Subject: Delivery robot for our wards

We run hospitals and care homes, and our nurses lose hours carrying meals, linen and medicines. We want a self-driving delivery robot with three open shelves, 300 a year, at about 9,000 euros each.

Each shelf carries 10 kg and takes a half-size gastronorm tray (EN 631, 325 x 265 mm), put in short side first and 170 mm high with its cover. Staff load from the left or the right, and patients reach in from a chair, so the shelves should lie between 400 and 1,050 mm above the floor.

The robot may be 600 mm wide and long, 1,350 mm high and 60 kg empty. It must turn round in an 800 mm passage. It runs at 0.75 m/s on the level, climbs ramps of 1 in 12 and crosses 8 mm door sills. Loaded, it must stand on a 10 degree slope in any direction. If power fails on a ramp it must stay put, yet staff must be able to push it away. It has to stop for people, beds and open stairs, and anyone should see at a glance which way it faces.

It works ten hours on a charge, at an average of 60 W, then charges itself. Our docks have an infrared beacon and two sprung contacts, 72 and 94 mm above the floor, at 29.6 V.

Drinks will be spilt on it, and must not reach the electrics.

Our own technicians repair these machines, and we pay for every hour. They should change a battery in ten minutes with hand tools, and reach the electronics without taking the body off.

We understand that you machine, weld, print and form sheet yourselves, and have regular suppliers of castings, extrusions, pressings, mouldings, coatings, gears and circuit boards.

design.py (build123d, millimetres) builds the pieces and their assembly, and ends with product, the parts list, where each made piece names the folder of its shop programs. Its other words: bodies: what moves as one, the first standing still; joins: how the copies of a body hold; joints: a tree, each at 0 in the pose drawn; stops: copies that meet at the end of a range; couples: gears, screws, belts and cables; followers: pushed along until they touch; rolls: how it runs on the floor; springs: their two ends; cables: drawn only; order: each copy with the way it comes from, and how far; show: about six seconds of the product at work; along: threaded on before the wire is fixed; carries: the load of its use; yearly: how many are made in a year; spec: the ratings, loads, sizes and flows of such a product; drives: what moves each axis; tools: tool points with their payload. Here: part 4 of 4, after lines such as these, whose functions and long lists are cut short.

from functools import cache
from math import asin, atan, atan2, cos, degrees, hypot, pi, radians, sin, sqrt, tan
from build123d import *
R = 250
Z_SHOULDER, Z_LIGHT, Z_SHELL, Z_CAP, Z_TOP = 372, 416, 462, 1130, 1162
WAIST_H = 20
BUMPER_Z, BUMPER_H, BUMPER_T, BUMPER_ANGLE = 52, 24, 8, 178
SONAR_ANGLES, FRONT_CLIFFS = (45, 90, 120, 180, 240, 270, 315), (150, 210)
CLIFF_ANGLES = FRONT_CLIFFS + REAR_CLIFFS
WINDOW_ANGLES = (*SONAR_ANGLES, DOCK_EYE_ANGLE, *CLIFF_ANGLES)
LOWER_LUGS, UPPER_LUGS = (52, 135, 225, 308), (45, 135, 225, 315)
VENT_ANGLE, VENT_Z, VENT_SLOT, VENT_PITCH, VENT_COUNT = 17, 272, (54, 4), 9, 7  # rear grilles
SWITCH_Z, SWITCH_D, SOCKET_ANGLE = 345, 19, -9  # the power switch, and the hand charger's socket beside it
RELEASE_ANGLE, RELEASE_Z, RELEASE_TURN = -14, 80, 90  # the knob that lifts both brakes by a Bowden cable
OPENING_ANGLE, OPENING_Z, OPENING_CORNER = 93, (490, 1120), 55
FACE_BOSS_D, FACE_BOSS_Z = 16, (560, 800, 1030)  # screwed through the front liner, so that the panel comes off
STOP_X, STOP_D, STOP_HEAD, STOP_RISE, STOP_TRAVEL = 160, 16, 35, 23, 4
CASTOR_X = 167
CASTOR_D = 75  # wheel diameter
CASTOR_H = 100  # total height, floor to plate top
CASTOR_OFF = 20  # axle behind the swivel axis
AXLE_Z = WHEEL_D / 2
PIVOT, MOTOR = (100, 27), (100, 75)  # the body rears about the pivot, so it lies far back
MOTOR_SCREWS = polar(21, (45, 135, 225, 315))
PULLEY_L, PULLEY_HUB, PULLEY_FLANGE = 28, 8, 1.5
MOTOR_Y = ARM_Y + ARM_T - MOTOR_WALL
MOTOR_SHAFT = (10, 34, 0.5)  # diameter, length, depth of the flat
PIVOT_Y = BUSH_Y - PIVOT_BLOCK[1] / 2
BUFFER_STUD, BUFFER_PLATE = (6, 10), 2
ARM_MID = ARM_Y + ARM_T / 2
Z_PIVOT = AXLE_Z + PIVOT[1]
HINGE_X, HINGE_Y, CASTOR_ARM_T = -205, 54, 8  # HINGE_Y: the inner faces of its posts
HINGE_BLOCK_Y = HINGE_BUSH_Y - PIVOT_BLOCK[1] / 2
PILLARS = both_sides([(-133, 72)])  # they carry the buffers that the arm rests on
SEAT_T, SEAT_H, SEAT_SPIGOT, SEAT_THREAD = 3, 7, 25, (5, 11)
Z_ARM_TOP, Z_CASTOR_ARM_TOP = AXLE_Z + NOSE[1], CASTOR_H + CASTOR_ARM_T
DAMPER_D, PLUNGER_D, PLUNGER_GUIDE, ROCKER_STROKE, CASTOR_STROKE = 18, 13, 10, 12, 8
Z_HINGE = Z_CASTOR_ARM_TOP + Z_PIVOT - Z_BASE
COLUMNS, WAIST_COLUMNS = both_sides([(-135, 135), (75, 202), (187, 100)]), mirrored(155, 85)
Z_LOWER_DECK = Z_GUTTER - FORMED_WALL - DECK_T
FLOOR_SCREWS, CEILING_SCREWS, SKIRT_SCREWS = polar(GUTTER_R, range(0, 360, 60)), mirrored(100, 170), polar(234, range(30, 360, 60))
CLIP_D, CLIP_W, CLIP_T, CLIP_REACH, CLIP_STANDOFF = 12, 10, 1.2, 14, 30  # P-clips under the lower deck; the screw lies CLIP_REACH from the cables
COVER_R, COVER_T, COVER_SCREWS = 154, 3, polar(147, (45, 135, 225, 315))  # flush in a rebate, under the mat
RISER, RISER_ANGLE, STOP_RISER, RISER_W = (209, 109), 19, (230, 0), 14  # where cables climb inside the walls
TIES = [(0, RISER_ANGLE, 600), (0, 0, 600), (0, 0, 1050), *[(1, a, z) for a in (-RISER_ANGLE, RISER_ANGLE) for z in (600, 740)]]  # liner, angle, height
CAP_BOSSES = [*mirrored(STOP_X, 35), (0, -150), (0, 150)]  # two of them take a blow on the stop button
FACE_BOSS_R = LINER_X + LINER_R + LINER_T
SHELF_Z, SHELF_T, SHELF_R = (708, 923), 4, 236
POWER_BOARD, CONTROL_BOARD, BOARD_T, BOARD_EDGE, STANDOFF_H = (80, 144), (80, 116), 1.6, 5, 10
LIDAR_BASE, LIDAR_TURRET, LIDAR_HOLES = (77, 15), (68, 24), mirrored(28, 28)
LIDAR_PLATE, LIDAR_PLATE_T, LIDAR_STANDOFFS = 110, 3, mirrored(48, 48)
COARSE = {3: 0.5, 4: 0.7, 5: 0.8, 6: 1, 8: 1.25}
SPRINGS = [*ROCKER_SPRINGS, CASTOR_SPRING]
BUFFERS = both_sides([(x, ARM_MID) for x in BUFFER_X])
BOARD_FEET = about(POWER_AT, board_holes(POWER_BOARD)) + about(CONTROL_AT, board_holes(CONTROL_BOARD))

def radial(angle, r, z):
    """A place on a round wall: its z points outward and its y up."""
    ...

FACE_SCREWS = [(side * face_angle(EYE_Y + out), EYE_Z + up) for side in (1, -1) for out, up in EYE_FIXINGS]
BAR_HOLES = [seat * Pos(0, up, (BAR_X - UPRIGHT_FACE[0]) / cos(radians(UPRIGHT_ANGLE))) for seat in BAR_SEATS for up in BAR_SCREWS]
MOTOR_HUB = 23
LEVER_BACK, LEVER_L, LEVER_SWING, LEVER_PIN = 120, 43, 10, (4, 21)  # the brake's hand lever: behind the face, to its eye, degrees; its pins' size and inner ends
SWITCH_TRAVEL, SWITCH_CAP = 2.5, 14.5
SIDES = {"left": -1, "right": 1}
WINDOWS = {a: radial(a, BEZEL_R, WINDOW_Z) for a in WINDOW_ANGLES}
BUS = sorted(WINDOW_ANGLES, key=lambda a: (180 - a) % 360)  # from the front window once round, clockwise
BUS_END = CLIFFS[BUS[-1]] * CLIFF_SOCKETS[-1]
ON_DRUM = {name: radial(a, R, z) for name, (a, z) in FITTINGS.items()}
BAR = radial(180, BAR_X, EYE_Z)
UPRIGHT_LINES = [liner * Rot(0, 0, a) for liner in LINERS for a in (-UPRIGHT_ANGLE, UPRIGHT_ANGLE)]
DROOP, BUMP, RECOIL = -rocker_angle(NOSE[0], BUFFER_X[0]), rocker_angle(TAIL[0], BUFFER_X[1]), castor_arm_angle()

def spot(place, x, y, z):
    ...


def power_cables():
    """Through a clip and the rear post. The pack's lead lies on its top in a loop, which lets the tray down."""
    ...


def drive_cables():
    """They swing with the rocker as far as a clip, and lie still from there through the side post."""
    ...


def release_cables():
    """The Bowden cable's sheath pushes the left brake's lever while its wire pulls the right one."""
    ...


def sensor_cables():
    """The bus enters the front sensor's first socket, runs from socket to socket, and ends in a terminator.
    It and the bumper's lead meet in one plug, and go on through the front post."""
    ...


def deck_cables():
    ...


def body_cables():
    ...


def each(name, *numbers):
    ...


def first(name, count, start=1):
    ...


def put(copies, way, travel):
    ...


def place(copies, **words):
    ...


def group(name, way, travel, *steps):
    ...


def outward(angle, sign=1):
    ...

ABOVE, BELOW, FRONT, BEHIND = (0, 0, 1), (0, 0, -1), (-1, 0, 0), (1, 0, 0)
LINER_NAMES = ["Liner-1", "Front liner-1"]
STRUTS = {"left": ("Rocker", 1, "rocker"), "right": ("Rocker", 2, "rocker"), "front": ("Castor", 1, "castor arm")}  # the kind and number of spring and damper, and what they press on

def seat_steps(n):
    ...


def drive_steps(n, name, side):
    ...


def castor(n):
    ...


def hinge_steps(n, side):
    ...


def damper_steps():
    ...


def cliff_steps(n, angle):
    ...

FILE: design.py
def window_steps():
    fillings = [[put(sensor, outward(a, -1), 25)] for sensor, a in zip(first("Ultrasonic sensor", len(SONAR_ANGLES)) + ["Dock receiver-1"], WINDOW_ANGLES)]
    fillings += [cliff_steps(n, a) for n, a in enumerate(CLIFF_ANGLES, 1)]
    return [step for k, (a, filling) in enumerate(zip(WINDOW_ANGLES, fillings))
            for step in (put(f"Sensor bezel-{k + 1}", outward(a, -1), 20), *filling, put(first("Sensor screw", 2, 2 * k + 1), outward(a, -1), 25))]


def eye_steps(n):
    fixings = [(k + 1, FACE_SCREWS[k][0]) for k in range(3 * n - 3, 3 * n)]
    return [put(f"Eye barrel-{n}", FRONT, 60), *[step for k, a in fixings for step in (put(f"Eye screw-{k}", outward(a), 20), put(f"Eye nut-{k}", outward(a, -1), 6))],
            put(f"Eye board-{n}", FRONT, 20), put(first("Eye board screw", 4, 4 * n - 3), FRONT, 15), put(f"Eye rim-{n}", FRONT, 15),
            put(f"Eye mask-{n}", FRONT, 15), put(f"Eye lens-{n}", FRONT, 15)]


def shelf_steps(n):
    ways = [line.x_axis.direction for line in UPRIGHT_LINES]
    return [*[step for k, way in enumerate(ways) for step in (put(f"Bearer spacer-{4 * n - 3 + k}", -way, 10), put(f"Shelf bearer-{4 * n - 3 + k}", -way, 20),
                                                                put(f"Bearer screw-{4 * n - 3 + k}", way, 40))],
            *group(f"shelf {n}", ABOVE, 450, place(f"Shelf-{n}"),
                   *[step for k in (2 * n - 1, 2 * n) for step in group(f"lit edge {k}", BELOW, 15, place(f"Light guide-{k}"), put(f"Shelf light-{k}", ABOVE, 15))]),
            put(first("Shelf screw", 4, 4 * n - 3), ABOVE, 15)]


# Screws in tapped metal have a locking patch; set screws and the posts' nuts take medium thread locker.
# Service: fuse, plugs, boards, driver, computer and lidar are reached through the cover under the floor mat, and the eyes' plugs behind the face panel.
# With the robot on blocks, the wheels come off from below, and four screws let the battery down on its tray.
# The motors' plugs, the charge plug and the sensor plug are then in reach through its opening; with them parted,
# the six column screws free the base. The springs relax as the body is lifted off, and the base lies open with its arms, motors and belts.
ORDER = [
    place("Chassis plate-1"), put(first("Column", len(COLUMNS)), ABOVE, 20), put(first("Column screw", len(COLUMNS)), BELOW, 25),
    put(first("Stop pillar", 2), ABOVE, 20), put(first("Pillar screw", 2), BELOW, 25),
    *[put([f"Buffer-{n}", f"Buffer stud-{n}"], ABOVE, 20) for n in range(1, len(BUFFERS + PILLARS) + 1)],
    *group("front castor", ABOVE, 110, place("Castor arm-1"), *hinge_steps(1, -1), *hinge_steps(2, 1), *seat_steps(3),
           put(castor(1), BELOW, 60), place(first("Castor screw", 4), path=[[0, 0, -20], [120, 0, 0]])),
    put(first("Hinge screw", 4), BELOW, 25),
    *group("rocker", ABOVE, 180, place("Rocker plate-1"), put(castor(2), BELOW, 20), put(first("Rear castor screw", 4), BELOW, 20),
           *drive_steps(1, "left", -1), *drive_steps(2, "right", 1)),
    put(first("Pivot screw", 4), BELOW, 25),
    *group("lower drum", ABOVE, 140, place("Lower drum-1"), *window_steps(), put("Bus terminator-1", BUS_END.z_axis.direction, 15),
           put(["Release latch-1", "Release knob-1"], outward(RELEASE_ANGLE), 40), put("Release nut-1", outward(RELEASE_ANGLE, -1), 35),
           *[put(f"Cover lug-{k + 1}", outward(a, -1), 20) for k, a in enumerate(LOWER_LUGS)],
           put("Charging block-1", BEHIND, 20), put(first("Charging contact", 2), BEHIND, 20),
           put(first("Contact sleeve", 2), FRONT, 15), put(first("Ring terminal", 2), FRONT, 15), put(first("Contact screw", 2), FRONT, 20),
           *group("bumper", FRONT, 60, place("Bumper-1"), put("Ribbon switch-1", BELOW, 20))),
    put(first("Lug screw", 4), ABOVE, 15), put("Skirt-1", BELOW, 60), put(first("Skirt screw", 6), BELOW, 15),
    put([*first("Rocker spring", 2), "Castor spring-1"], ABOVE, 100),
    *group("lower deck", ABOVE, 100, place("Lower deck-1"), put(first("Post", 4), ABOVE, 25), put(first("Post nut", 4), BELOW, 20), put(first("Post sleeve", 4), ABOVE, 95),
           put("Sensor plug-1", BELOW, 15), *damper_steps(), put(first("Clip standoff", 2), BELOW, 15), put(first("Cable clip", 3), BELOW, 15), put(first("Clip screw", 3), BELOW, 20)),
    put(first("Deck screw", len(COLUMNS)), ABOVE, 25), put("Floor seal-1", ABOVE, 80),
    *group("slot floor", ABOVE, 210, place("Slot floor-1"), put(first("Drain tube", 2), BELOW, 15), put(first("Post grommet", 4), ABOVE, 15), put("Charge plug-1", BELOW, 15)),
    put(first("Floor washer", len(FLOOR_SCREWS)), ABOVE, 15), put(first("Floor screw", len(FLOOR_SCREWS)), ABOVE, 20),
    *group("upper deck", ABOVE, 40, place("Upper deck-1"), put(first("Standoff", len(BOARD_FEET + LIDAR_STANDOFFS)), ABOVE, 15),
           *group("lidar", ABOVE, 50, place("Lidar plate-1"), put("Lidar-1", BELOW, 15), put(first("Lidar screw", 4), ABOVE, 15)), put(first("Lidar screw", 4, 5), ABOVE, 15),
           *group("fan", ABOVE, 20, place("Vent panel-1"), put("Fan-1", outward(-VENT_ANGLE, -1), 20), put(first("Fan screw", 4), outward(-VENT_ANGLE, -1), 25)),
           *group("speaker", ABOVE, 20, place("Vent panel-2"), put("Speaker-1", outward(VENT_ANGLE, -1), 20), put(first("Speaker screw", 4), outward(VENT_ANGLE, -1), 15)),
           put(first("Panel screw", 4), ABOVE, 15), put(first("Waist column", 4), ABOVE, 20), put(first("Deck screw", 4, len(COLUMNS) + 1), BELOW, 25),
           put("Slot ceiling-1", BELOW, 40), put(first("Slot screw", 4), BELOW, 15)),
    put(first("Post nut", 4, 5), ABOVE, 20), put(["Power board-1", "Controller board-1", "Motor driver-1", "Computer-1"], ABOVE, 200),
    put(first("Board screw", len(BOARD_FEET)), ABOVE, 15), put(first("Unit screw", 8), ABOVE, 15),
    *group("upper drum", ABOVE, 200, place("Upper drum-1"), *[put(f"Cover lug-{k + 5}", outward(a, -1), 20) for k, a in enumerate(UPPER_LUGS)],
           put(["Power switch-1", "Power button-1"], BEHIND, 40), put("Power switch nut-1", FRONT, 35),
           put("Charge socket-1", outward(SOCKET_ANGLE), 40), put("Socket nut-1", outward(SOCKET_ANGLE, -1), 35), put("Socket cap-1", outward(SOCKET_ANGLE), 15)),
    put(first("Lug screw", 4, 5), ABOVE, 15), put("Waist plate-1", ABOVE, 20), put("Shoulder-1", ABOVE, 60), put(first("Waist standoff", 4), ABOVE, 15),
    put("Waist light-1", ABOVE, 30), put("Light ring-1", ABOVE, 30), put(first("Waist spacer", 4), ABOVE, 20),
    *group("bowl", ABOVE, 60, place("Bowl-1"), put("Joint strip-1", ABOVE, 20), put("Bowl collar-1", ABOVE, 20), put(first("Bowl grommet", 4), ABOVE, 15)),
    put(first("Sealing washer", 4), ABOVE, 15), put(first("Bowl screw", 4), ABOVE, 15),
    *group("frame", ABOVE, 30, place("Body plate-1"), put(first("Upright", 4), ABOVE, 20), put(first("Upright screw", 4), BELOW, 25)),
    put(first("Waist bolt", 4), ABOVE, 100), put("Service cover-1", ABOVE, 650), put(first("Cover screw", len(COVER_SCREWS)), ABOVE, 15),
    put(LINER_NAMES, ABOVE, 650), put("Floor mat-1", ABOVE, 650), *shelf_steps(1), *shelf_steps(2),
    *[put(f"Cable tie-{n}", outward(180 * k + a), 20) for n, (k, a, _) in enumerate(TIES, 1)],
    *[put(f"Eye plug-{n}", outward(180 - side * RISER_ANGLE), 20) for n, side in enumerate(SIDES.values(), 1)],
    *group("shell", ABOVE, 700, place("Body shell-1"), put("Face frame-1", BEHIND, 20)),
    *group("cameras", FRONT, 40, place("Camera bar-1"), put(first("Camera", 2), FRONT, 15), put(first("Camera screw", 4), FRONT, 35), put(first("Camera seal", 2), FRONT, 15)),
    *[put(f"Bar screw-{n}", (BAR * hole).z_axis.direction, 25) for n, hole in enumerate(BAR_HOLES, 1)],
    *group("face", FRONT, 60, place("Face panel-1"), put(first("Face boss", len(FACE_BOSS_Z)), BEHIND, 20), put(first("Face insert", len(FACE_BOSS_Z)), BEHIND, 15),
           *eye_steps(1), *eye_steps(2)),
    place(first("Face screw", len(FACE_BOSS_Z)), path=[[FACE_BOSS_R, 0, 0], [0, -2 * R, 0]]),

    put("Top plate-1", ABOVE, 20), put(first("Upright screw", 4, 5), ABOVE, 25), put("Cap seal-1", ABOVE, 20),
    *group("cap", ABOVE, 30, place("Cap-1"), put(first("Cap boss", len(CAP_BOSSES)), BELOW, 20), put(first("Boss insert", len(CAP_BOSSES)), BELOW, 15),
           put(["Stop switch-1", "Stop button-1"], ABOVE, 35), put("Stop nut-1", BELOW, 30)),
    place(first("Cap screw", len(CAP_BOSSES)), path=[[0, 0, -70], [0, -2 * R, 0]]),
    *group("battery", BELOW, 180, place("Battery tray-1"), put("Battery-1", ABOVE, 20),
           *[step for n in (1, 2) for step in group(f"strap {n}", ABOVE, 130, place(f"Battery strap-{n}"), put(f"Battery pad-{n}", BELOW, 130))],
           put(first("Strap screw", 4), ABOVE, 20), put("Battery plug-1", FRONT, 15), put("Pack fuse-1", BEHIND, 15)),
    put(first("Tray screw", 4), BELOW, 20),
]

WHITE, BLUE, DARK, BLACK, CYAN = "#f2f2f2 plastic", "#1f82f5 plastic", "#26242a plastic", "black plastic", "#12d8f5 plastic"
ALUMINIUM, STEEL, TURNING_STEEL = "aluminium 6061-T6", "mild steel S235", "free-cutting steel 11SMnPb30"

# name: (material, finish)
MADE = {
    "Chassis plate": (STEEL, "black paint"), "Lower deck": (ALUMINIUM, "aluminium"), "Upper deck": (ALUMINIUM, "aluminium"), "Waist plate": (ALUMINIUM, "aluminium"),
    "Body plate": (ALUMINIUM, "aluminium"), "Top plate": (ALUMINIUM, "#26242a paint"), "Lidar plate": (ALUMINIUM, "aluminium"), "Shelf": (ALUMINIUM, "#9a9a9e paint"),
    "Hub disc": (ALUMINIUM, "aluminium"), "Column": (ALUMINIUM, "aluminium"), "Waist column": (ALUMINIUM, "aluminium"), "Waist spacer": (ALUMINIUM, "aluminium"),
    "Upright": (ALUMINIUM, "aluminium"), "Left arm": (ALUMINIUM, "black anodised aluminium"), "Right arm": (ALUMINIUM, "black anodised aluminium"),
    "Wheel hub": (ALUMINIUM, "black anodised aluminium"), "Pivot block": (ALUMINIUM, "aluminium"),
    "Castor arm": (STEEL, "zinc steel"), "Battery strap": (STEEL, "zinc steel"), "Rocker plate": (STEEL, "zinc steel"), "Vent panel": (STEEL, "zinc steel"),
    "Shelf bearer": (ALUMINIUM, "#26242a paint"), "Post": (TURNING_STEEL, "#26242a paint"), "Pivot pin": ("stainless steel 303", "stainless steel"),
    "Axle": ("alloy steel 42CrMo4", "blackened steel"), "Inner spacer": (TURNING_STEEL, "blackened steel"), "Outer spacer": (ALUMINIUM, "aluminium"),
    "Cliff mount": ("PA12", "#38383a plastic"), "Eye mask": ("ABS", BLACK), "Tyre": ("rubber NR", "black rubber"), "Bumper": ("rubber EPDM", BLUE),
    "Charging contact": ("brass C360", "nickel"), "Charging block": ("PA12", BLACK), "Eye barrel": ("ABS", "#d5d8e2 plastic"),
    "Skirt": ("ABS", BLUE), "Slot floor": ("ABS", "#6a6a6c plastic"), "Slot ceiling": ("ABS", DARK), "Shoulder": ("ABS", BLUE), "Bowl": ("ABS", WHITE), "Cap": ("ABS", BLUE),
    "Lower drum": ("ABS", WHITE), "Upper drum": ("ABS", WHITE), "Body shell": ("ABS", WHITE), "Face panel": ("ABS", WHITE), "Face frame": ("ABS", "#8c8c8e plastic"),
    "Joint strip": ("ABS", WHITE), "Liner": ("ABS", DARK), "Floor mat": ("rubber EPDM", DARK), "Sensor bezel": ("ABS", "#38383a plastic"), "Cover lug": ("ABS", WHITE),
    "Cap boss": ("ABS", WHITE), "Light ring": ("acrylic", CYAN), "Light guide": ("acrylic", CYAN), "Eye rim": ("acrylic", CYAN), "Eye lens": ("acrylic", "#2a1826 plastic"),
    "Power board": ("FR4", "green"), "Controller board": ("FR4", "green"), "Eye board": ("FR4", "black"), "Battery tray": (STEEL, "black paint"),
    "Pulley spacer": (TURNING_STEEL, "blackened steel"), "Bearer spacer": (ALUMINIUM, "aluminium"), "Belt guard": ("ABS", BLACK), "Service cover": (ALUMINIUM, "aluminium"),
    "Front liner": ("ABS", DARK), "Face boss": ("ABS", WHITE), "Bowl collar": ("ABS", WHITE), "Drain tube": ("ABS", BLACK), "Mirrored cliff mount": ("PA12", "#38383a plastic"),
    "Hinge post": (ALUMINIUM, "aluminium"), "Stop pillar": (ALUMINIUM, "aluminium"), "Spring seat": (ALUMINIUM, "aluminium"), "Camera bar": (ALUMINIUM, "black anodised aluminium"),
    "Rocker spring": ("spring steel", "blackened spring steel"), "Castor spring": ("spring steel", "blackened spring steel"),
}

STANDARD = {
    "Column screw": "ISO7380 M6x20", "Pivot screw": "ISO7380 M5x20", "Hinge screw": "ISO7380 M6x20", "Pillar screw": "ISO7380 M6x20", "Castor screw": "ISO4762 M8x12",
    "Tray screw": "ISO7380 M5x12", "Strap screw": "ISO4762 M5x8", "Cliff screw": "TAPPING 2.2x6.5", "Axle screw": "ISO7380 M5x12", "Wheel screw": "ISO7380 M4x22", "Motor screw": "ISO4762 M5x16",
    "Set screw": "ISO4026 M5x6", "Rocker screw": "ISO4762 M6x20", "Rocker dowel": "ISO2338 4x16", "Rear castor screw": "ISO4762 M8x12", "Sensor screw": "TAPPING 2.9x9.5",
    "Contact screw": "ISO4762 M4x12", "Lug screw": "ISO4762 M4x8", "Skirt screw": "ISO7380 M4x10", "Deck screw": "ISO10642 M6x20", "Post nut": "ISO4035 M20x1.5",
    "Slot screw": "ISO10642 M3x8", "Lidar screw": "ISO4762 M3x8", "Board screw": "ISO4762 M3x6", "Unit screw": "ISO4762 M4x8", "Panel screw": "ISO4762 M4x8",
    "Fan screw": "ISO4762 M4x20", "Speaker screw": "ISO4762 M4x8", "Bowl screw": "ISO7380 M4x12", "Waist bolt": "ISO10642 M6x90", "Upright screw": "ISO4762 M6x20",
    "Bearer screw": "ISO10642 M5x30", "Shelf screw": "ISO10642 M4x12", "Eye screw": "ISO7380 M3x12", "Eye nut": "ISO10511 M3", "Eye board screw": "TAPPING 2.2x6.5", "Camera screw": "ISO4762 M3x10",
    "Boss insert": "INSERT M4x8", "Cap screw": "ISO10642 M4x10", "Bearing outer ring": "BEARING 6201", "Bearing inner ring": "BEARING 6201",
    "Motor washer": "ISO7089 M5", "Guard screw": "ISO7380 M4x40", "Cover screw": "ISO10642 M3x8",
    "Sealing washer": "NYLON M4", "Face insert": "INSERT M4x8", "Face screw": "ISO7380 M4x10", "Floor washer": "NYLON M4", "Floor screw": "ISO7380 M4x10",
    "Seat screw": "ISO10642 M5x16", "Damper screw": "ISO10642 M5x20", "Clip screw": "ISO7380 M4x8", "Bar screw": "ISO10642 M3x16",
}


def unit(name, material, finish, grams, *threads):
    return {"bought": name, "material": material, "finish": finish, "grams": grams, **({"threads": list(threads)} if threads else {})}


def thread(male, d, start, end, pitch=None):
    return {"male": male, "d": d, "pitch": pitch or COARSE[d], "from": list(start), "to": list(end)}


def standoff_unit(d, flats, height, stud, grams):
    return unit(f"male-female hexagon standoff M{d} x {height} + {stud}, {flats} across flats, brass", "brass", "brass", grams,
                thread(True, d, (0, 0, -1.5 * COARSE[d]), (0, 0, -stud)), thread(False, d, (0, 0, height), (0, 0, height - stud)))


CASTOR = "apparatus swivel castor with 20 offset, plate 77 x 67, polyurethane wheel 75 x 25, 75 kg"
GEAR_MOTOR = "brushless servo gear motor 57 mm, 24 V 100 W, planetary gearbox 14:1, 214 rpm, 3.5 N m, spring-applied brake 0.2 N m 24 V 4 W with hand release, 1024-line encoder and Hall sensors"
STOP = "emergency stop button 16 mm, 35 mm head, short body, twist release, 2 NC"
SWITCH = "latching power switch for a 19 mm panel hole, with plug, 36 V 5 A"
RELEASE = "quarter-turn Bowden cable control for a 19 mm panel hole, 15 mm pull, with a detent at each end"
ROCKER_DAMPER = "oil damper with gas return 18 x 56, stroke 12, 120 N, tapped M5"
CASTOR_DAMPER = "oil damper with gas return 18 x 39, stroke 8, 150 N, tapped M5, with a stop face"
DAMPER_THREAD = thread(False, SEAT_THREAD[0], (0, 0, 0), (0, 0, -SEAT_THREAD[1]))
BUFFER = "rubber buffer with stud 25 x 10, M6 x 10"
SWITCH_THREAD = thread(True, SWITCH_D, (0, 0, 0), (0, 0, -16), 1)
SWITCH_NUT = unit("panel nut M19 x 1, 22 across flats", "brass", "nickel", 3.5, thread(False, SWITCH_D, (0, 0, 0), (0, 0, 3), 1))
UNITS = {
    "Castor plate": unit(CASTOR, "zinc steel", "zinc steel", 153), "Castor fork": unit(CASTOR, "zinc steel", "zinc steel", 194),
    "Castor wheel": unit(CASTOR, "rubber", "black rubber", 87),
    "Drive motor": unit(GEAR_MOTOR, "steel", BLACK, 1870, *[thread(False, 5, (x, y, 0), (x, y, -12)) for x, y in MOTOR_SCREWS]),
    "Motor shaft": unit(GEAR_MOTOR, "steel", "steel", 32), "Brake lever": unit(GEAR_MOTOR, "steel", "zinc steel", 19),
    "Rocker damper": unit(ROCKER_DAMPER, "steel", "blackened steel", 62, DAMPER_THREAD), "Rocker plunger": unit(ROCKER_DAMPER, "steel", "chrome", 20),
    "Castor damper": unit(CASTOR_DAMPER, "steel", "blackened steel", 44, DAMPER_THREAD), "Castor plunger": unit(CASTOR_DAMPER, "steel", "chrome", 16),
    "Motor pulley": unit("timing pulley HTD 5M, 20 teeth, 15 mm belt, bore 10", "aluminium 6061", "aluminium", 42,
                         *[thread(False, 5, spot(radial(a, MOTOR_SHAFT[0] / 2, PULLEY_HUB / 2), 0, 0, 0), spot(radial(a, MOTOR_HUB / 2, PULLEY_HUB / 2), 0, 0, 0)) for a in (0, 90)]),
    "Wheel pulley": unit("timing pulley HTD 5M, 24 teeth, 15 mm belt, bore 12, keyway", "aluminium 6061", "black anodised aluminium", 59),
    "Belt": {**unit("timing belt round-tooth 5 mm, 15 wide, endless, 360 long, 72 teeth", "rubber", "black rubber", 19), "flexible": True},
    "Key": unit("parallel key DIN 6885 A 4 x 4 x 18", "steel C45", "steel", 2.1),
    "Pivot bush": unit("flanged plain bush 10 x 12 x 15, flange 18, plastic", "filled pa6 with solid lubricant", "dark grey plastic", 0.96),
    "Buffer": unit(BUFFER, "rubber", "black rubber", 4),
    "Buffer stud": unit(BUFFER, "zinc steel", "zinc steel", 8.5, thread(True, BUFFER_STUD[0], (0, 0, 0), (0, 0, -BUFFER_STUD[1]))),
    "Bore circlip": unit("bore circlip DIN 472 32 x 1.2, groove 33.7 x 1.3", "spring steel", "blackened spring steel", 2.3),
    "Pin circlip": unit("shaft circlip DIN 471 10 x 1, groove 9.6 x 1.1", "spring steel", "blackened spring steel", 0.4),
    "Axle washer": unit("large washer ISO 7093 M5, 5.3 x 15 x 1.2", "zinc steel", "zinc steel", 1.5),
    "Battery": unit("lithium iron phosphate battery pack 25.6 V 25 Ah, with protection board, thermistor, charge counter on CAN and fuse holder", "ABS", "#1590d0 plastic", 5800),
    "Battery plug": unit("keyed push-in power plug, 2 poles of 40 A and 2 signal pins", "pa6", "yellow plastic", 9),
    "Pack fuse": unit("blade fuse ISO 8820-3, 25 A 32 V", "pa6", "white plastic", 1.5),
    "Post sleeve": unit("polyamide tube 14 x 12, 91 long", "pa6", BLACK, 4),
    "Cable clip": {**unit("nylon P-clip 12 x 10, for M4", "pa6", BLACK, 1), "flexible": True},
    "Floor seal": unit("polyethylene foam tape 4 x 3, closed cells, white, 1560 long, self-adhesive", "foam", WHITE, 1.5),
    "Post grommet": {**unit("EPDM rubber push-in grommet for a 30 mm hole, 30 x 23.4, 3 mm panel", "rubber", "#6a6a6c plastic", 4), "flexible": True},
    "Bus terminator": unit("push-in RS-485 terminating plug, 120 ohm", "pa6", BLACK, 0.5),
    "Battery pad": unit("EPDM foam tape 25 x 6, 140 long, self-adhesive", "foam", "black rubber", 3),
    "Cap seal": unit("polyethylene foam tape 4 x 3, white, 1560 long, self-adhesive", "foam", WHITE, 1.5),
    "Camera seal": unit("black foam ring 10 x 20 x 4, self-adhesive", "foam", "black rubber", 0.1),
    "Bowl grommet": {**unit("EPDM rubber push-in grommet for a 26 mm hole, 26 x 19.4, 4 mm panel", "rubber", "black rubber", 4), "flexible": True},
    "Charge plug": unit("inline plug and socket, 2 poles, 15 A, in a self-adhesive clip", "pa6", "yellow plastic", 4),
    "Sensor plug": unit("inline plug and socket, 6 poles, latching, in a self-adhesive clip", "pa6", BLACK, 3),
    "Eye plug": unit("inline plug and socket, 2 poles, latching, in a self-adhesive clip", "pa6", BLACK, 3),
    "Contact sleeve": unit("spacer sleeve 4.2 x 6 x 6, brass", "brass", "nickel", 0.7),
    "Cable tie": unit("cable tie 2.5 wide on a self-adhesive mount 19 x 19", "pa6", BLACK, 0.9),
    "Cliff sensor": unit("infrared time-of-flight cliff sensor, 4 x 4 zones over 60 x 60 degrees, 3.5 m, 60 readings a second, 5 V 0.3 W, RS-485", "ABS", BLACK, 5),
    "Ultrasonic sensor": unit("ultrasonic range sensor, potted, 5 V 0.1 W, RS-485", "ABS", "#38383a plastic", 22),
    "Dock receiver": unit("infrared docking receiver, potted, 5 V 0.1 W, RS-485", "ABS", BLACK, 20),
    "Ribbon switch": {**unit("ribbon switch for safety edges, 3 x 14, 770 long, 24 V, with 8k2 end resistor", "PVC", BLACK, 45), "flexible": True},
    "Ring terminal": unit("ring terminal M4, angled, 2.5 mm2", "copper", "tin", 1.2),
    "Standoff": standoff_unit(3, 5.5, STANDOFF_H, 6, 2.1), "Waist standoff": standoff_unit(4, 7, WAIST_H, 8, 7.2), "Clip standoff": standoff_unit(4, 7, CLIP_STANDOFF, 8, 10.6),
    "Lidar": unit("360 degree lidar, 905 nm, 30 m, 5 V 2 W, USB", "PC", BLACK, 190, *[thread(False, 3, (x, y, 0), (x, y, -6)) for x, y in LIDAR_HOLES]),
    "Motor driver": unit("two-channel brushless servo driver 24 V, 15 A a channel, CAN", "aluminium", "dark grey paint", 430),
    "Computer": unit("fanless navigation computer 12 V 15 W, with Wi-Fi aerial", "aluminium", "aluminium", 720),
    "Fan": unit("axial fan 60 x 60 x 15, 12 V 1.6 W, 28 m3/h", "pbt, glass-filled", BLACK, 41),
    "Speaker": unit("full-range loudspeaker 60 x 60 x 30, 8 ohm, 3 W", "steel", BLACK, 110),
    "Power switch": unit(SWITCH, "stainless steel", "stainless steel", 22, SWITCH_THREAD),
    "Power button": unit(SWITCH, "stainless steel", "stainless steel", 4), "Power switch nut": SWITCH_NUT,
    "Release latch": unit(RELEASE, "stainless steel", "stainless steel", 35, SWITCH_THREAD),
    "Release knob": unit(RELEASE, "stainless steel", "stainless steel", 12), "Release nut": SWITCH_NUT,
    "Charge socket": unit("keyed charging socket for a 19 mm panel hole, 2 poles, 7 A", "brass", "nickel", 24, SWITCH_THREAD),
    "Socket cap": unit("push-in rubber dust cap for the charging socket", "rubber", "black rubber", 1.5), "Socket nut": SWITCH_NUT,
    "Stop switch": unit(STOP, "pa6", BLACK, 10, thread(True, STOP_D, (0, 0, 0), (0, 0, -10), 1)), "Stop button": unit(STOP, "pa6", "#d8281e plastic", 8),
    "Stop nut": unit("panel nut M16 x 1, 19 across flats", "brass", "nickel", 2.8, thread(False, STOP_D, (0, 0, 0), (0, 0, 3), 1)),
    "Camera": unit("USB camera module 32 x 22, global shutter with strobe output and trigger input, 120 degrees, 5 V 0.6 W", "FR4", BLACK, 8),
    "Shelf light": unit("LED strip 4 mm, cyan, 345 long, 12 V 1 W, self-adhesive", "silicone", CYAN, 5),
    "Waist light": unit("LED strip 10 x 4, cyan, 1270 long, 12 V 4 W, self-adhesive", "silicone", CYAN, 55),
}

pieces = {name: {"folder": name.lower().replace(" ", "_"), "material": material, "finish": finish} for name, (material, finish) in MADE.items()}
pieces["Body shell"]["inside"] = DARK
pieces.update({name: {"bought": size} for name, size in STANDARD.items()})
pieces.update(UNITS)

bodies = {"chassis": ["Chassis plate-1"], "stop button": ["Stop button-1"], "power button": ["Power button-1"], "release knob": ["Release knob-1"],
          "rocker": ["Rocker plate-1", "Castor plate-2", *first("Rear castor screw", 4), *first("Rocker screw", 4), *first("Rocker dowel", 4)],
          "castor arm": ["Castor arm-1", "Castor plate-1", *first("Castor screw", 4), *first("Pivot block", 2, 3), *first("Pivot bush", 2, 3), *first("Pivot screw", 4, 5)]}
joints = [{"name": "suspension", "type": "hinge", "on": "chassis", "moves": "rocker", "at": [PIVOT[0], -PIVOT_Y, Z_PIVOT], "axis": [0, 1, 0], "range": [DROOP, BUMP]},
          {"name": "front suspension", "type": "hinge", "on": "chassis", "moves": "castor arm", "at": [HINGE_X, -HINGE_BLOCK_Y, Z_HINGE], "axis": [0, -1, 0], "range": [0, RECOIL]},
          {"name": "release", "type": "hinge", "on": "chassis", "moves": "release knob", "at": list(spot(ON_DRUM["release"], 0, 0, 0)), "axis": list(outward(RELEASE_ANGLE)),
           "range": [0, RELEASE_TURN], "holds_by": ["Release knob-1", "Release latch-1"]}]
couples = [{"follows": "left brake", "drive": "release", "ratio": LEVER_SWING / RELEASE_TURN, "cable": True},
           {"follows": "right brake", "drive": "left brake", "ratio": 1, "cable": True}]
stops = [*[{"joint": "front suspension", "at": 0, "between": ["Castor arm-1", buffer]} for buffer in first("Buffer", 2, len(BUFFERS) + 1)],
         {"joint": "front suspension", "at": RECOIL, "between": ["Spring seat-3", "Castor damper-1"]}]
drives, springs, followers = [], [], []
joins = [
    *[[f"Sensor bezel-{k}", "Lower drum-1", "glue"] for k in range(1, len(WINDOWS) + 1)],
    *[[f"Cover lug-{k}", "Lower drum-1" if k <= len(LOWER_LUGS) else "Upper drum-1", "glue"] for k in range(1, 9)],
    ["Bumper-1", "Lower drum-1", "glue"], ["Ribbon switch-1", "Bumper-1", "glue"], ["Waist light-1", "Shoulder-1", "glue"], ["Light ring-1", "Shoulder-1", "glue"],
    ["Joint strip-1", "Bowl-1", "glue"], ["Body shell-1", "Joint strip-1", "glue"], ["Body shell-1", "Bowl-1", "glue"],
    ["Bowl collar-1", "Bowl-1", "glue"], ["Cap seal-1", "Body shell-1", "glue"], ["Floor seal-1", "Lower drum-1", "glue"],
    *[[tube, "Slot floor-1", "glue"] for tube in first("Drain tube", 2)], *[[f"Post sleeve-{k}", f"Post-{k}", "glue"] for k in range(1, 5)],
    ["Battery plug-1", "Battery-1", "press"], ["Pack fuse-1", "Battery-1", "press"], ["Socket cap-1", "Charge socket-1", "press"],
    ["Bus terminator-1", f"Cliff sensor-{CLIFF_ANGLES.index(BUS[-1]) + 1}", "press"],
    ["Charge plug-1", "Slot floor-1", "glue"], ["Sensor plug-1", "Lower deck-1", "glue"],
    *[[f"Face boss-{k + 1}", "Face panel-1", "glue"] for k in range(len(FACE_BOSS_Z))],
    *[[f"Face insert-{k + 1}", f"Face boss-{k + 1}", "press"] for k in range(len(FACE_BOSS_Z))],
    ["Face frame-1", "Body shell-1", "glue"], ["Floor mat-1", "Body plate-1", "rests"], ["Floor mat-1", "Service cover-1", "rests"],
    *[[f"Light guide-{k}", f"Shelf-{(k + 1) // 2}", "glue"] for k in range(1, 5)], *[[f"Shelf light-{k}", f"Light guide-{k}", "glue"] for k in range(1, 5)],
    *[[f"Battery pad-{k}", f"Battery strap-{k}", "glue"] for k in (1, 2)], *[[f"Cable tie-{n}", LINER_NAMES[k], "glue"] for n, (k, _, _) in enumerate(TIES, 1)],
    *[[f"Cap boss-{k + 1}", "Cap-1", "glue"] for k in range(len(CAP_BOSSES))],
    *[[f"Boss insert-{k + 1}", f"Cap boss-{k + 1}", "press"] for k in range(len(CAP_BOSSES))],  # knurled, and melted in hot
]
for n, (name, side) in enumerate(SIDES.items(), 1):
    arm = f"{name.title()} arm-1"
    bodies["rocker"] += [arm, f"Pivot pin-{n}", f"Pin circlip-{n}", *each("Bearing outer ring", n, n + 2), f"Outer spacer-{n}", f"Bore circlip-{n}", f"Drive motor-{n}",
                         *first("Motor washer", 4, 4 * n - 3), *first("Motor screw", 4, 4 * n - 3), f"Belt guard-{n}", *first("Guard screw", 2, 2 * n - 1),
                         f"Belt-{n}"]
    bodies[f"{name} wheel"] = [f"Axle-{n}", f"Key-{n}", f"Wheel pulley-{n}", *each("Bearing inner ring", n, n + 2), f"Inner spacer-{n}", f"Pulley spacer-{n}", f"Axle washer-{n}",
                               f"Axle screw-{n}", f"Wheel hub-{n}", f"Tyre-{n}", f"Hub disc-{n}", *first("Wheel screw", 4, 4 * n - 3)]
    bodies[f"{name} motor"] = [f"Motor shaft-{n}", f"Motor pulley-{n}", *first("Set screw", 2, 2 * n - 1)]
    bodies[f"{name} lever"] = [f"Brake lever-{n}"]
    joints += [
        {"name": f"{name} wheel", "type": "hinge", "on": "rocker", "moves": f"{name} wheel", "at": [0, side * ARM_MID, AXLE_Z], "axis": [0, -1, 0]},
        {"name": f"{name} motor", "type": "hinge", "on": "rocker", "moves": f"{name} motor", "at": [MOTOR[0], side * MOTOR_Y, AXLE_Z + MOTOR[1]], "axis": [0, -1, 0]},
        {"name": f"{name} brake", "type": "hinge", "on": "rocker", "moves": f"{name} lever", "at": [MOTOR[0], side * (MOTOR_Y - LEVER_BACK), AXLE_Z + MOTOR[1]],
         "axis": [-side, 0, 0], "range": [0, LEVER_SWING]}]
    couples.append({"follows": f"{name} motor", "drive": f"{name} wheel", "between": [f"Motor pulley-{n}", f"Wheel pulley-{n}"], "belt": f"Belt-{n}"})
    stops += [{"joint": "suspension", "at": DROOP, "between": [arm, f"Buffer-{2 * n - 1}"]}, {"joint": "suspension", "at": BUMP, "between": [arm, f"Buffer-{2 * n}"]}]
    drives.append({"joint": f"{name} wheel", "by": [f"Drive motor-{n}", f"Motor shaft-{n}"], "rated": 4.1, "peak": 6.3, "speed": 1070, "brake": True})
    joins += [[f"Tyre-{n}", f"Wheel hub-{n}", "overmould"], [f"Pivot pin-{n}", arm, "press"], [f"Pivot bush-{n}", f"Pivot block-{n}", "press"],
              [f"Bore circlip-{n}", arm, "snap"], [f"Pin circlip-{n}", f"Pivot pin-{n}", "snap"],  # sprung into their grooves with pliers
              [f"Pivot pin-{n + 2}", f"Hinge post-{n}", "press"], [f"Pivot bush-{n + 2}", f"Pivot block-{n + 2}", "press"], [f"Pin circlip-{n + 2}", f"Pivot pin-{n + 2}", "snap"],
              *[[copy, arm, "press"] for copy in each("Bearing outer ring", n, n + 2) + first("Rocker dowel", 2, 2 * n - 1)],
              [f"Eye rim-{n}", f"Eye barrel-{n}", "glue"], [f"Eye mask-{n}", f"Eye rim-{n}", "glue"], [f"Eye lens-{n}", f"Eye rim-{n}", "glue"],
              [f"Camera seal-{n}", f"Camera-{n}", "glue"], [f"Eye plug-{n}", "Front liner-1", "glue"]]
for n, (name, way, carrier) in enumerate((("front", -1, "castor arm"), ("rear", 1, "rocker")), 1):
    bodies[f"{name} fork"], bodies[f"{name} castor"] = [f"Castor fork-{n}"], [f"Castor wheel-{n}"]
    joints += [
        {"name": f"{name} swivel", "type": "hinge", "on": carrier, "moves": f"{name} fork", "at": [way * CASTOR_X, 0, CASTOR_H], "axis": [0, 0, 1]},
        {"name": f"{name} castor", "type": "hinge", "on": f"{name} fork", "moves": f"{name} castor", "at": [way * (CASTOR_X + CASTOR_OFF), 0, CASTOR_D / 2], "axis": [0, -1, 0]}]
joints.append({"name": "stop", "type": "slide", "on": "chassis", "moves": "stop button", "at": [STOP_X, 0, Z_TOP + STOP_RISE], "axis": [0, 0, -1], "range": [0, STOP_TRAVEL],
               "holds_by": ["Stop button-1", "Stop switch-1"]})
joints.append({"name": "power", "type": "slide", "on": "chassis", "moves": "power button", "at": [R, 0, SWITCH_Z], "axis": list(FRONT), "range": [0, SWITCH_TRAVEL],
               "holds_by": ["Power button-1", "Power switch-1"]})
for k, ((name, (kind, n, body)), (x, y)) in enumerate(zip(STRUTS.items(), SPRINGS), 1):
    z, stroke = (Z_ARM_TOP, ROCKER_STROKE) if body == "rocker" else (Z_CASTOR_ARM_TOP, CASTOR_STROKE)
    bodies[body] += [f"Spring seat-{k}", f"Seat screw-{k}"]
    bodies[f"{name} plunger"] = [f"{kind} plunger-{n}"]
    joints.append({"name": f"{name} damper", "type": "slide", "on": "chassis", "moves": f"{name} plunger", "at": [x, y, z + SEAT_H + stroke], "axis": [0, 0, 1], "range": [0, stroke]})
    followers.append({"joint": f"{name} damper", "between": [f"{kind} plunger-{n}", f"Spring seat-{k}"], "toward": -1})
    springs.append({"copy": f"{kind} spring-{n}", "from": [body, [x, y, z + SEAT_T]], "to": ["chassis", [x, y, Z_LOWER_DECK - SEAT_T]]})

product = {
    "name": "Three-level delivery robot",
    "yearly": 300,
    "pieces": pieces,
    "bodies": bodies,
    "joins": joins,
    "joints": joints,
    "couples": couples,
    "stops": stops,
    "springs": springs,
    "followers": followers,
    "drives": drives,
    "rolls": {"along": [-1, 0, 0], "wheels": [["left wheel", "Tyre-1"], ["right wheel", "Tyre-2"], ["front castor", "Castor wheel-1"], ["rear castor", "Castor wheel-2"]]},
    "tools": [{"on": copy, "at": [0, 0, z], "payload_kg": 10} for copy, z in (("Floor mat-1", OPENING_Z[0]), ("Shelf-1", SHELF_Z[0]), ("Shelf-2", SHELF_Z[1]))],
    "carries": [{"on": [copy], "newtons": 100} for copy in ("Floor mat-1", "Shelf-1", "Shelf-2")],
    "cables": power_cables() + drive_cables() + release_cables() + sensor_cables() + deck_cables() + body_cables(),
    "order": ORDER,
    "show": [{"move": {"power": SWITCH_TRAVEL}, "seconds": 0.3}, {"light": True, "seconds": 0.3}, {"move": {"roll": 500}, "seconds": 1.7},
             {"move": {"front swivel": 180, "rear swivel": 180}, "seconds": 1}, {"move": {"roll": 0}, "seconds": 1.7}, {"move": {"stop": STOP_TRAVEL}, "seconds": 0.4}],
    # With 10 kg on each level and the castors at their worst, all wheels stay down to 11 degrees fore and aft, or 1.9 m/s2, and it
    # overturns at 12 degrees at the least. The driver gathers speed at 0.5 m/s2, and reverses at 0.3 m/s.
    "spec": {"grams": 50000, "size": [None, 2 * (R + BUMPER_T), Z_TOP + STOP_RISE], "volts": 25.6, "watts": 60, "run_hours": 10},
}
